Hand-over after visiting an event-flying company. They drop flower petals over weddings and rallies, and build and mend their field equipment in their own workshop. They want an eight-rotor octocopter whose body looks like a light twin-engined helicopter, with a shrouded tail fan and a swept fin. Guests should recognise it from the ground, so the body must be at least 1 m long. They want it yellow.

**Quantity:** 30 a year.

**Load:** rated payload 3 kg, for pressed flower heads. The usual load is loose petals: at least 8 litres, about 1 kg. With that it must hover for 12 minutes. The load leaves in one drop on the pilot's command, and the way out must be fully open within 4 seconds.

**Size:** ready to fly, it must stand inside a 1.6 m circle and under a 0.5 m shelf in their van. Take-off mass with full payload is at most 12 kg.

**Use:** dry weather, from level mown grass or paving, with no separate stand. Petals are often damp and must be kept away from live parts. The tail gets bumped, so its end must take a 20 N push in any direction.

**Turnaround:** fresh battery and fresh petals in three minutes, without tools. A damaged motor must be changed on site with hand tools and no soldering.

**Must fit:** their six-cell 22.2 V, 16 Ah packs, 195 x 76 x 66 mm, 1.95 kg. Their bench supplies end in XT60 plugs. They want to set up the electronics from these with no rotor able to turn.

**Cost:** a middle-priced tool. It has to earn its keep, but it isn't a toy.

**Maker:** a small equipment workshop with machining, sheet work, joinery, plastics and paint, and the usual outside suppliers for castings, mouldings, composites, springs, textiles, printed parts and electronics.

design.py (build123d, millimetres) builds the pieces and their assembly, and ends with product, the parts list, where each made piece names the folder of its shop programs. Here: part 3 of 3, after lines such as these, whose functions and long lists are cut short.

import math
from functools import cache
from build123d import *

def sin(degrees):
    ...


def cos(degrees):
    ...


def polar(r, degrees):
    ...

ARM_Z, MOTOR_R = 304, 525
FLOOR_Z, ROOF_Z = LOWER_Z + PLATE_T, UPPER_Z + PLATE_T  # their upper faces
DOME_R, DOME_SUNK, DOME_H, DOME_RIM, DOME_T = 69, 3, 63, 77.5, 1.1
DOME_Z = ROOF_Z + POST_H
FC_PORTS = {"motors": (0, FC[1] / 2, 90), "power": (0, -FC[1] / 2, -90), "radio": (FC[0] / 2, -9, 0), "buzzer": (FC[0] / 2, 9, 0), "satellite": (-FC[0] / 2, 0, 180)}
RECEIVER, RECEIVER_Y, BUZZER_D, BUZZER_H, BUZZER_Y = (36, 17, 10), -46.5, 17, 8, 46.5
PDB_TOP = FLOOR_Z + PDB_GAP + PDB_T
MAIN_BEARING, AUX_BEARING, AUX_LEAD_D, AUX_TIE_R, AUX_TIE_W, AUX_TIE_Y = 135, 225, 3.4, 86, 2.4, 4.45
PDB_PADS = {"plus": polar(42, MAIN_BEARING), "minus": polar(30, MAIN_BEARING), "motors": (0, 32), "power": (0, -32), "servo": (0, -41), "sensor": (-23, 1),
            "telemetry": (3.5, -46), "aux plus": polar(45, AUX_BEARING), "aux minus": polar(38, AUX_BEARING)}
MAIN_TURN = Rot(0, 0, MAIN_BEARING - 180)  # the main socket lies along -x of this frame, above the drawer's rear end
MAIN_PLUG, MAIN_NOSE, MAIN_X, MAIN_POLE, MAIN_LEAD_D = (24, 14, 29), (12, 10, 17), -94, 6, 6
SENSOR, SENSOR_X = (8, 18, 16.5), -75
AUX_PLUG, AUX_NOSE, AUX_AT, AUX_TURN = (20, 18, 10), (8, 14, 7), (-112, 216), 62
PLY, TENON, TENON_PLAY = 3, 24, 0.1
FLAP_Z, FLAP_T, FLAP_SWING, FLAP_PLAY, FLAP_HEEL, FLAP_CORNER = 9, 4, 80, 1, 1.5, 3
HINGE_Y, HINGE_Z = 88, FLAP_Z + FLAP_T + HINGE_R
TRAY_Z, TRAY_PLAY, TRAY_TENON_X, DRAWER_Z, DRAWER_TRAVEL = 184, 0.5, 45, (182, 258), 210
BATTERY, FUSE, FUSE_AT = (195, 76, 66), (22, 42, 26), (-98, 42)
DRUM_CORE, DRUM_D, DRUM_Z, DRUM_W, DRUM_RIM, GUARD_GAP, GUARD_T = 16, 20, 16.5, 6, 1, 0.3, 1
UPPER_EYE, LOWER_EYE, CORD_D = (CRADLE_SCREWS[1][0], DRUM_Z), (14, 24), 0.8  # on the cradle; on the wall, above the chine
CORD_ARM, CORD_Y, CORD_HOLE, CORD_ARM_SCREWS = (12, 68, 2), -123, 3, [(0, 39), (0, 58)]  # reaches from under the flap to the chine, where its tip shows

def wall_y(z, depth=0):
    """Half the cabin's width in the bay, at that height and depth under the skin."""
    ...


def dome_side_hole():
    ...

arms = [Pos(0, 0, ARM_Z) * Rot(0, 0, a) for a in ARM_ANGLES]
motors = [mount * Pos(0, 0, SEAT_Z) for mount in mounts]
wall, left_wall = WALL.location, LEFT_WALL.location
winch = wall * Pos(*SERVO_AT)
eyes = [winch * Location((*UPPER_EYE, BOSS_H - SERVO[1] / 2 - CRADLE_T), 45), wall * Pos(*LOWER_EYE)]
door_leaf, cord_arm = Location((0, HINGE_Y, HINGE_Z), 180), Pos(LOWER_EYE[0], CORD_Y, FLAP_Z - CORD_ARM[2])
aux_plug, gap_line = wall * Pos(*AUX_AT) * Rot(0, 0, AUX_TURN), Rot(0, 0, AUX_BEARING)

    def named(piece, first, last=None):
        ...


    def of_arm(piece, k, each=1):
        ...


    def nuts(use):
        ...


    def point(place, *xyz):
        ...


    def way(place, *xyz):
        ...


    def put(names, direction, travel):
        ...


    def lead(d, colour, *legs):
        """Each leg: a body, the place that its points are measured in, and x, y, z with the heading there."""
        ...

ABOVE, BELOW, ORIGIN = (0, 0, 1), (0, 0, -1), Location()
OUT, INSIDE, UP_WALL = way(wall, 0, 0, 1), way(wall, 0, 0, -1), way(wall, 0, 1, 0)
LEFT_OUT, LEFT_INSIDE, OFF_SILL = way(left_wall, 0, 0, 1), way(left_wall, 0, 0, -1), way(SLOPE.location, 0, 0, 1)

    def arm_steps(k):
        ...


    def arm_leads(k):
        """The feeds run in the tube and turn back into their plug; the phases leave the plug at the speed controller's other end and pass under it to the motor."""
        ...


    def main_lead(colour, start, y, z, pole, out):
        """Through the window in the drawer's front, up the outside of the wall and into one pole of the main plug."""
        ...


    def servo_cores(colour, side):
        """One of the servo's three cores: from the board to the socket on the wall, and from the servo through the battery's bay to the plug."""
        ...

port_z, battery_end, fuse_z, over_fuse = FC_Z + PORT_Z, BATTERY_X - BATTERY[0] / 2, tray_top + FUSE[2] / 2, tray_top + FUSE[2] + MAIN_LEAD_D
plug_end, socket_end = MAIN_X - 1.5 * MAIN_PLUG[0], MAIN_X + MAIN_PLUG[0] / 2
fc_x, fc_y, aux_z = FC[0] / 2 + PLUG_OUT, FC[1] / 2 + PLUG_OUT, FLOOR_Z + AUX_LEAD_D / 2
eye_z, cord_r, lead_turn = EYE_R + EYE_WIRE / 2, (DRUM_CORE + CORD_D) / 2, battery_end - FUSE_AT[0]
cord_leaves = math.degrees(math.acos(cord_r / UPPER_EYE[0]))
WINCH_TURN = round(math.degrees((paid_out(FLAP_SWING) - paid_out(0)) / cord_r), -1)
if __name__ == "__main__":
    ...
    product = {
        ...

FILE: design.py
        # Supply rails and what they feed
        #   22.2 V, 56 A in hover with 1 kg of petals, 77 A with 3 kg, 184 A peak: battery > slow 200 A fuse > 8 AWG leads > anti-spark plug (pulled by hand, it cuts every drive) > current sensor > power board
        #   22.2 V, 7 to 10 A in hover, 23 A peak to each arm: power board > 30 A fuse > 16 AWG pair in the tube > plug > 40 A speed controller > plug > three phase leads > motor; no encoder, no brake
        #   22.2 V, 1 A to the converters: from the battery, or from the bench supply's socket, each through its own 2 A fuse and diode; so the socket is dead, and turns no rotor
        #   5 V, 2 A: first converter > power lead > flight controller > its leads to satellite receiver, radio receiver and buzzer; also the current sensor
        #   5 V, 2 A: second converter > servo lead > connector on the wall > winch servo
        #   Pulses: flight controller > ten-way lead > power board > one signal lead to each speed controller and to the servo; the transmitter's switch disarms them
        #   Readings: voltage divider and current sensor > power lead > flight controller; battery voltage > telemetry lead > radio receiver
        "cables": [
            *[cable for k in range(8) for cable in arm_leads(k)],
            # battery through its fuse to the main plug, and the socket to the board
            lead(MAIN_LEAD_D, "red", ("drawer", ORIGIN, (battery_end, FUSE_AT[1] - FUSE[1] / 2 - lead_turn, fuse_z, -1, 0, 0), (FUSE_AT[0], FUSE_AT[1] - FUSE[1] / 2, fuse_z, 0, 1, 0))),
            main_lead("red", [(FUSE_AT[0], FUSE_AT[1] + FUSE[1] / 2, fuse_z, 0, 1, 0)], wall_y(fuse_z, -PLY) + 3, fuse_z, ARM_Z - MAIN_POLE, 19),
            main_lead("black", [(battery_end, 0, over_fuse, -1, 0, 0), (FUSE_AT[0], lead_turn, over_fuse, 0, 1, 0)], wall_y(over_fuse, PLY), over_fuse, ARM_Z + MAIN_POLE, 28),
            lead(MAIN_LEAD_D, "red", ("frame", MAIN_TURN, (socket_end, 0, ARM_Z - MAIN_POLE, 1, 0, 0), (SENSOR_X + 12, 0, ARM_Z - MAIN_POLE, 1, 0, 0)),
                 ("frame", ORIGIN, (*PDB_PADS["plus"], PDB_TOP + 3, *polar(-1, MAIN_BEARING), 0))),
            lead(MAIN_LEAD_D, "black", ("frame", MAIN_TURN, (socket_end, 0, ARM_Z + MAIN_POLE, 1, 0, 0), (-50, 0, ARM_Z + MAIN_POLE, 1, 0, 0)),
                 ("frame", ORIGIN, (*PDB_PADS["minus"], PDB_TOP + 2, *polar(-1, MAIN_BEARING), -2))),
            # current sensor
            lead(1.4, "white", ("frame", MAIN_TURN, (SENSOR_X + SENSOR[0] / 2, -5, ARM_Z, 1, 0, 0), (-55, -3.4, ARM_Z, 1, 0, 0), (-33, -12, ARM_Z, 1, 0, 0)),
                 ("frame", ORIGIN, (*PDB_PADS["sensor"], PDB_TOP, 0, 0, -1))),
            # bench supply
            *[lead(AUX_LEAD_D, colour, ("frame", ORIGIN, (*PDB_PADS[pad], PDB_TOP, 0, 0, 1)),
                   ("frame", gap_line, (56, y, z, 1, 0, 0), (AUX_TIE_R - 2, y, aux_z, 1, 0, 0), (AUX_TIE_R + 2, y, aux_z, 1, 0, 0),
                    (110, 8 + 1.2 * y, aux_z + 2, 1, 0.6, 0)),
                   ("frame", wall, (-82 + 1.4 * y, 276, 11, -0.3, -1, 0)), ("frame", aux_plug, (AUX_PLUG[0] / 2, -2 * y, AUX_PLUG[2] / 2, -1, 0, 0)))
              for colour, pad, z, y in (("red", "aux plus", ARM_Z + 1, -AUX_LEAD_D / 2), ("orange", "aux minus", ARM_Z + 5, AUX_LEAD_D / 2))],
            # flight controller: pulses, power, satellite receiver, radio receiver and buzzer
            *[lead(3, "dark grey", ("frame", ORIGIN, (*PDB_PADS[name], PDB_TOP, 0, 0, 1), (*PDB_PADS[name], port_z - 9.5, 0, 0, 1), (0, side * fc_y, port_z, 0, -side, 0)))
              for name, side in (("motors", 1), ("power", -1))],
            lead(3, "black", ("frame", ORIGIN, (0, 0, DOME_Z + DOME_H, 0, 0, -1), (-18, 0, port_z + 30, -1, 0, -0.5), (-fc_x - 12, 0, port_z + 12, 0, 0, -1),
                              (-fc_x, 0, port_z, 1, 0, 0))),
            *[lead(1.6, "dark grey", ("frame", ORIGIN, (x, y, ROOF_Z + 5, 1, 0, 0), (46, y * 0.6, port_z - 4, 0.2, -y / 46, 0.3),
                                      (fc_x + 8, FC_PORTS[name][1], port_z, -1, 0, 0), (fc_x, FC_PORTS[name][1], port_z, -1, 0, 0)))
              for name, x, y in (("radio", RECEIVER[0] / 2, RECEIVER_Y), ("buzzer", BUZZER_D / 2, BUZZER_Y))],
            # telemetry, out through the dome's side
            lead(1.8, "red", ("frame", ORIGIN, (6, RECEIVER_Y, ROOF_Z + RECEIVER[2], 0, 0, 1)),
                 ("frame", Pos(0, 0, DOME_Z) * dome_side_hole().location, (0, 0, -5, 0, 0, 1), (0, 0, 3, 0, 0, 1)),
                 ("frame", ORIGIN, (17, -84, 340, 0, -0.5, -1), (11, -92, 318, -0.2, 0, -1), (4, -80, 307, -0.2, 1, 0), (0, -58, 307, 0, 1, 0),
                  (*PDB_PADS["telemetry"], PDB_TOP, 0, 0, -1))),
            # winch servo
            *[core for colour, side in (("black", -1), ("red", 0), ("white", 1)) for core in servo_cores(colour, side)],
            # the flap's cord, braided polyethylene of 500 N: from the drum through both eyes and the arm's hole, tied round the arm's tip
            {**lead(CORD_D, "white", ("drum", winch, (cord_r * cos(cord_leaves), DRUM_Z, cord_r * sin(cord_leaves), sin(cord_leaves), 0, -cos(cord_leaves))),
                    ("frame", eyes[0], (0, 0, eye_z, 0, -1, 0)), ("frame", winch, (UPPER_EYE[0] + 1, UPPER_EYE[1] - 6, 0, -0.05, -1, 0)), ("frame", eyes[1], (0, 0, eye_z, -0.08, -1, -0.05)),
                    ("flap", cord_arm, (0, 0, CORD_ARM[2], 0, 0, -1), (0, 0, 0, 0, 0, -1))), "finish": "white fabric"}],
        # The leads are soldered to the board on the bench, where it can be preheated and seen from both sides, before it is varnished.
        # Each arm's feed is drawn through its tube as the arm is laid in, and then plugged; no step names the leads
        "order": [
            *[{"group": f"arm {k + 1}", "steps": arm_steps(k)} for k in range(8)],
            *[{"group": f"dowelled clamp {k + 1}", "steps": [put(named("Tube clamp", 2 * k + 1), ABOVE, 20), put(named("Dowel", k + 1), BELOW, 10)]} for k in range(8)],
            {"group": "upper deck", "steps": [
                put("Top plate-1", ABOVE, 10), put(named("Damper", 1, 4) + named("Dome post", 1, 4), ABOVE, 15), put(named("Short screw", 1, 4), BELOW, 15),
                put("Controller tray-1", ABOVE, 15), put(["Receiver-1", "Buzzer-1"], ABOVE, 25),
                put(["Flight controller-1", *named("Signal plug", 1, 5)], ABOVE, 25)]},
            {"group": "power board", "steps": [put("Power board-1", ABOVE, 10), put(named("Arm fuse", 1, 8), ABOVE, 20)]},
            {"group": "airframe", "steps": [
                put("Bottom plate-1", ABOVE, 10), put(named("Board spacer", 1, 5), ABOVE, 10), put("@power board", ABOVE, 15),
                put(["Socket holder-1", "Current sensor-1", *named("Hub pillar", 1, 2)], ABOVE, 35), put(named("Pillar screw", 1, 2), BELOW, 15),
                put(named("Board screw", 1, 7), ABOVE, 45), put(nuts("board") + nuts("holder"), BELOW, 10),
                put(named("Hanger", 1, 2), BELOW, 15), put(named("Frame screw", 1, 4), ABOVE, 15), put(nuts("hangers"), BELOW, 35),
                put(["Main socket-1", "Main plug-1"], way(MAIN_TURN, -1, 0, 0), 30), {"put": ["Lead tie-1"], "in_place": "tied"},
                put([f"@dowelled clamp {k + 1}" for k in range(8)], ABOVE, 35), put([f"Tube clamp-{2 * k + 2}" for k in range(8)], ABOVE, 35),
                *[step for k in range(8) for step in (put(f"@arm {k + 1}", ABOVE, 50), put(of_arm("Arm plug", k), way(arms[k], 1, 0, 0), 10))],
                put(named("Tube clamp", 17, 32), ABOVE, 30), put("@upper deck", ABOVE, 30),
                put(named("Clamp bolt", 1, 28) + named("Roof bolt", 1, 4) + named("Pillar screw", 3, 4), ABOVE, 70), put(nuts("clamps") + named("Roof post", 1, 4), BELOW, 30)]},
            {"group": "drawer", "steps": [
                put("Battery tray-1", ABOVE, 10), put(named("Tray cheek", 1, 2) + named("Grip pad", 1, 2), ABOVE, 10), put("Drawer front-1", LEFT_OUT, 10),
                put(["Battery-1", "Main fuse-1"], ABOVE, 75), {"put": [*named("Battery strap", 1, 2), "Fuse strap-1"], "in_place": "tied"}]},
            {"group": "flap", "steps": [put("Flap-1", ABOVE, 10), put("Cord arm-1", BELOW, 10), put(named("Flap screw", 5, 6), BELOW, 15), put(nuts("cord arm"), ABOVE, 10)]},
            {"group": "front former", "steps": [put("Front former-1", ABOVE, 10), put(named("Tray runner", 1, 2), (-1, 0, 0), 10), put("Nose spine-1", (1, 0, 0), 10)]},
            {"group": "frames", "steps": [
                put("Door frame-1", INSIDE, 10), put("Nut doubler-1", INSIDE, 10), put("Blind nut-1", INSIDE, 10), put("Rear former-1", (-1, 0, 0), 15),
                put(["Hinge sill-1", "Stop sill-1", *named("Tray runner", 3, 4)], (1, 0, 0), 10), put(["Roof rail-1", "Drawer rail-1"], LEFT_OUT, 15),
                put(named("Nut doubler", 2, 4), LEFT_INSIDE, 10), put(named("Blind nut", 2, 4), LEFT_INSIDE, 10), put("@front former", (1, 0, 0), 15), put("Rear spine-1", (-1, 0, 0), 10),
                put("Door-1", OUT, 10), put("Servo cradle-1", OUT, 10), put(named("Tapping screw", 5, 6), INSIDE, 20),
                put(["Frame leaf-1", "Door leaf-1"], OFF_SILL, 15), put(named("Tapping screw", 7, 10), OFF_SILL, 20)]},
            {"group": "tail", "steps": [put("Tail boom-1", ABOVE, 10), put("Tail fin-1", (-1, 0, 0), 30), put("Dummy fan-1", (0, -1, 0), 65)]},
            {"group": "dome", "steps": [put("Dome-1", ABOVE, 10), put(["Antenna base-1", "Antenna cap-1"], ABOVE, 15)]},
            {"put": ["Right shell-1"]}, put("@frames", (0, 1, 0), 170), put("@tail", (0, 1, 0), 70), put("Left shell-1", (0, 1, 0), 130),
            put(named("Roof knee", 1, 2), (0, 1, 0), 20), put(named("Roof knee", 3, 4), (0, -1, 0), 20),
            put("@flap", BELOW, 20), put(named("Flap screw", 1, 4), BELOW, 15), put(nuts("hinge"), ABOVE, 10),
            put("Roof frame-1", ABOVE, 15), put(named("Roof pad", 1, 4), ABOVE, 15), put(named("Rub strip", 1, 4), BELOW, 15),
            put(["Servo-1", "Winch drum-1"], OUT, 30), put(named("Tapping screw", 1, 4), UP_WALL, 35), put(["Sight grommet-1", *named("Cord eye", 1, 2)], OUT, 12),
            put("@airframe", ABOVE, 120), put("Hanger bolt-1", OUT, 20), put("Hanger bolt-2", LEFT_OUT, 20),
            *[{"put": small, "path": [[0, 0, -30], [0, DRAWER_TRAVEL, 0]]} for small in (named("Roof washer", 1, 4), nuts("roof"))],  # by hand, through the drawer's opening
            put(["Servo socket-1", "Servo plug-1"], way(wall, 0, -1, 1), 20),
            put("@drawer", (0, 1, 0), DRAWER_TRAVEL), put(named("Thumb screw", 1, 2), LEFT_OUT, 20),
            put("Auxiliary socket-1", OUT, 20),  # it only hangs on its two leads
            put("@dome", ABOVE, 40), put(named("Short screw", 5, 8), ABOVE, 70),
            put(named("Right propeller", 1, 4) + named("Left propeller", 1, 4), ABOVE, 20), put(named("Propeller cap", 1, 8), ABOVE, 10),
            put(named("Propeller screw", 1, 16), ABOVE, 20)],
        "show": [
            {"move": {f"rotor {k + 1}": 360 for k in range(8)}, "seconds": 0.5, "steady": True},
            {"move": {**{f"rotor {k + 1}": 2520 for k in range(8)}, "winch": WINCH_TURN}, "seconds": 3.1, "steady": True},
            {"move": {**{f"rotor {k + 1}": 4680 for k in range(8)}, "winch": 0}, "seconds": 3.1, "steady": True}],
        "spec": {"grams": 6650, "volts": 22.2, "watts": 1700, "run_hours": 0.2,
                 "work": [{"drive": "winch", "by": "motor", "out": "flap", "travel": FLAP_SWING, "newtons": 30 * HINGE_Y, "rated": 400}],
                 "loads": [{"on": "Motor mount-1", "newtons": 23, "way": ABOVE, "at": point(motors[0], 0, 0, 0)}]}}  # a rotor's full thrust, alike on every arm
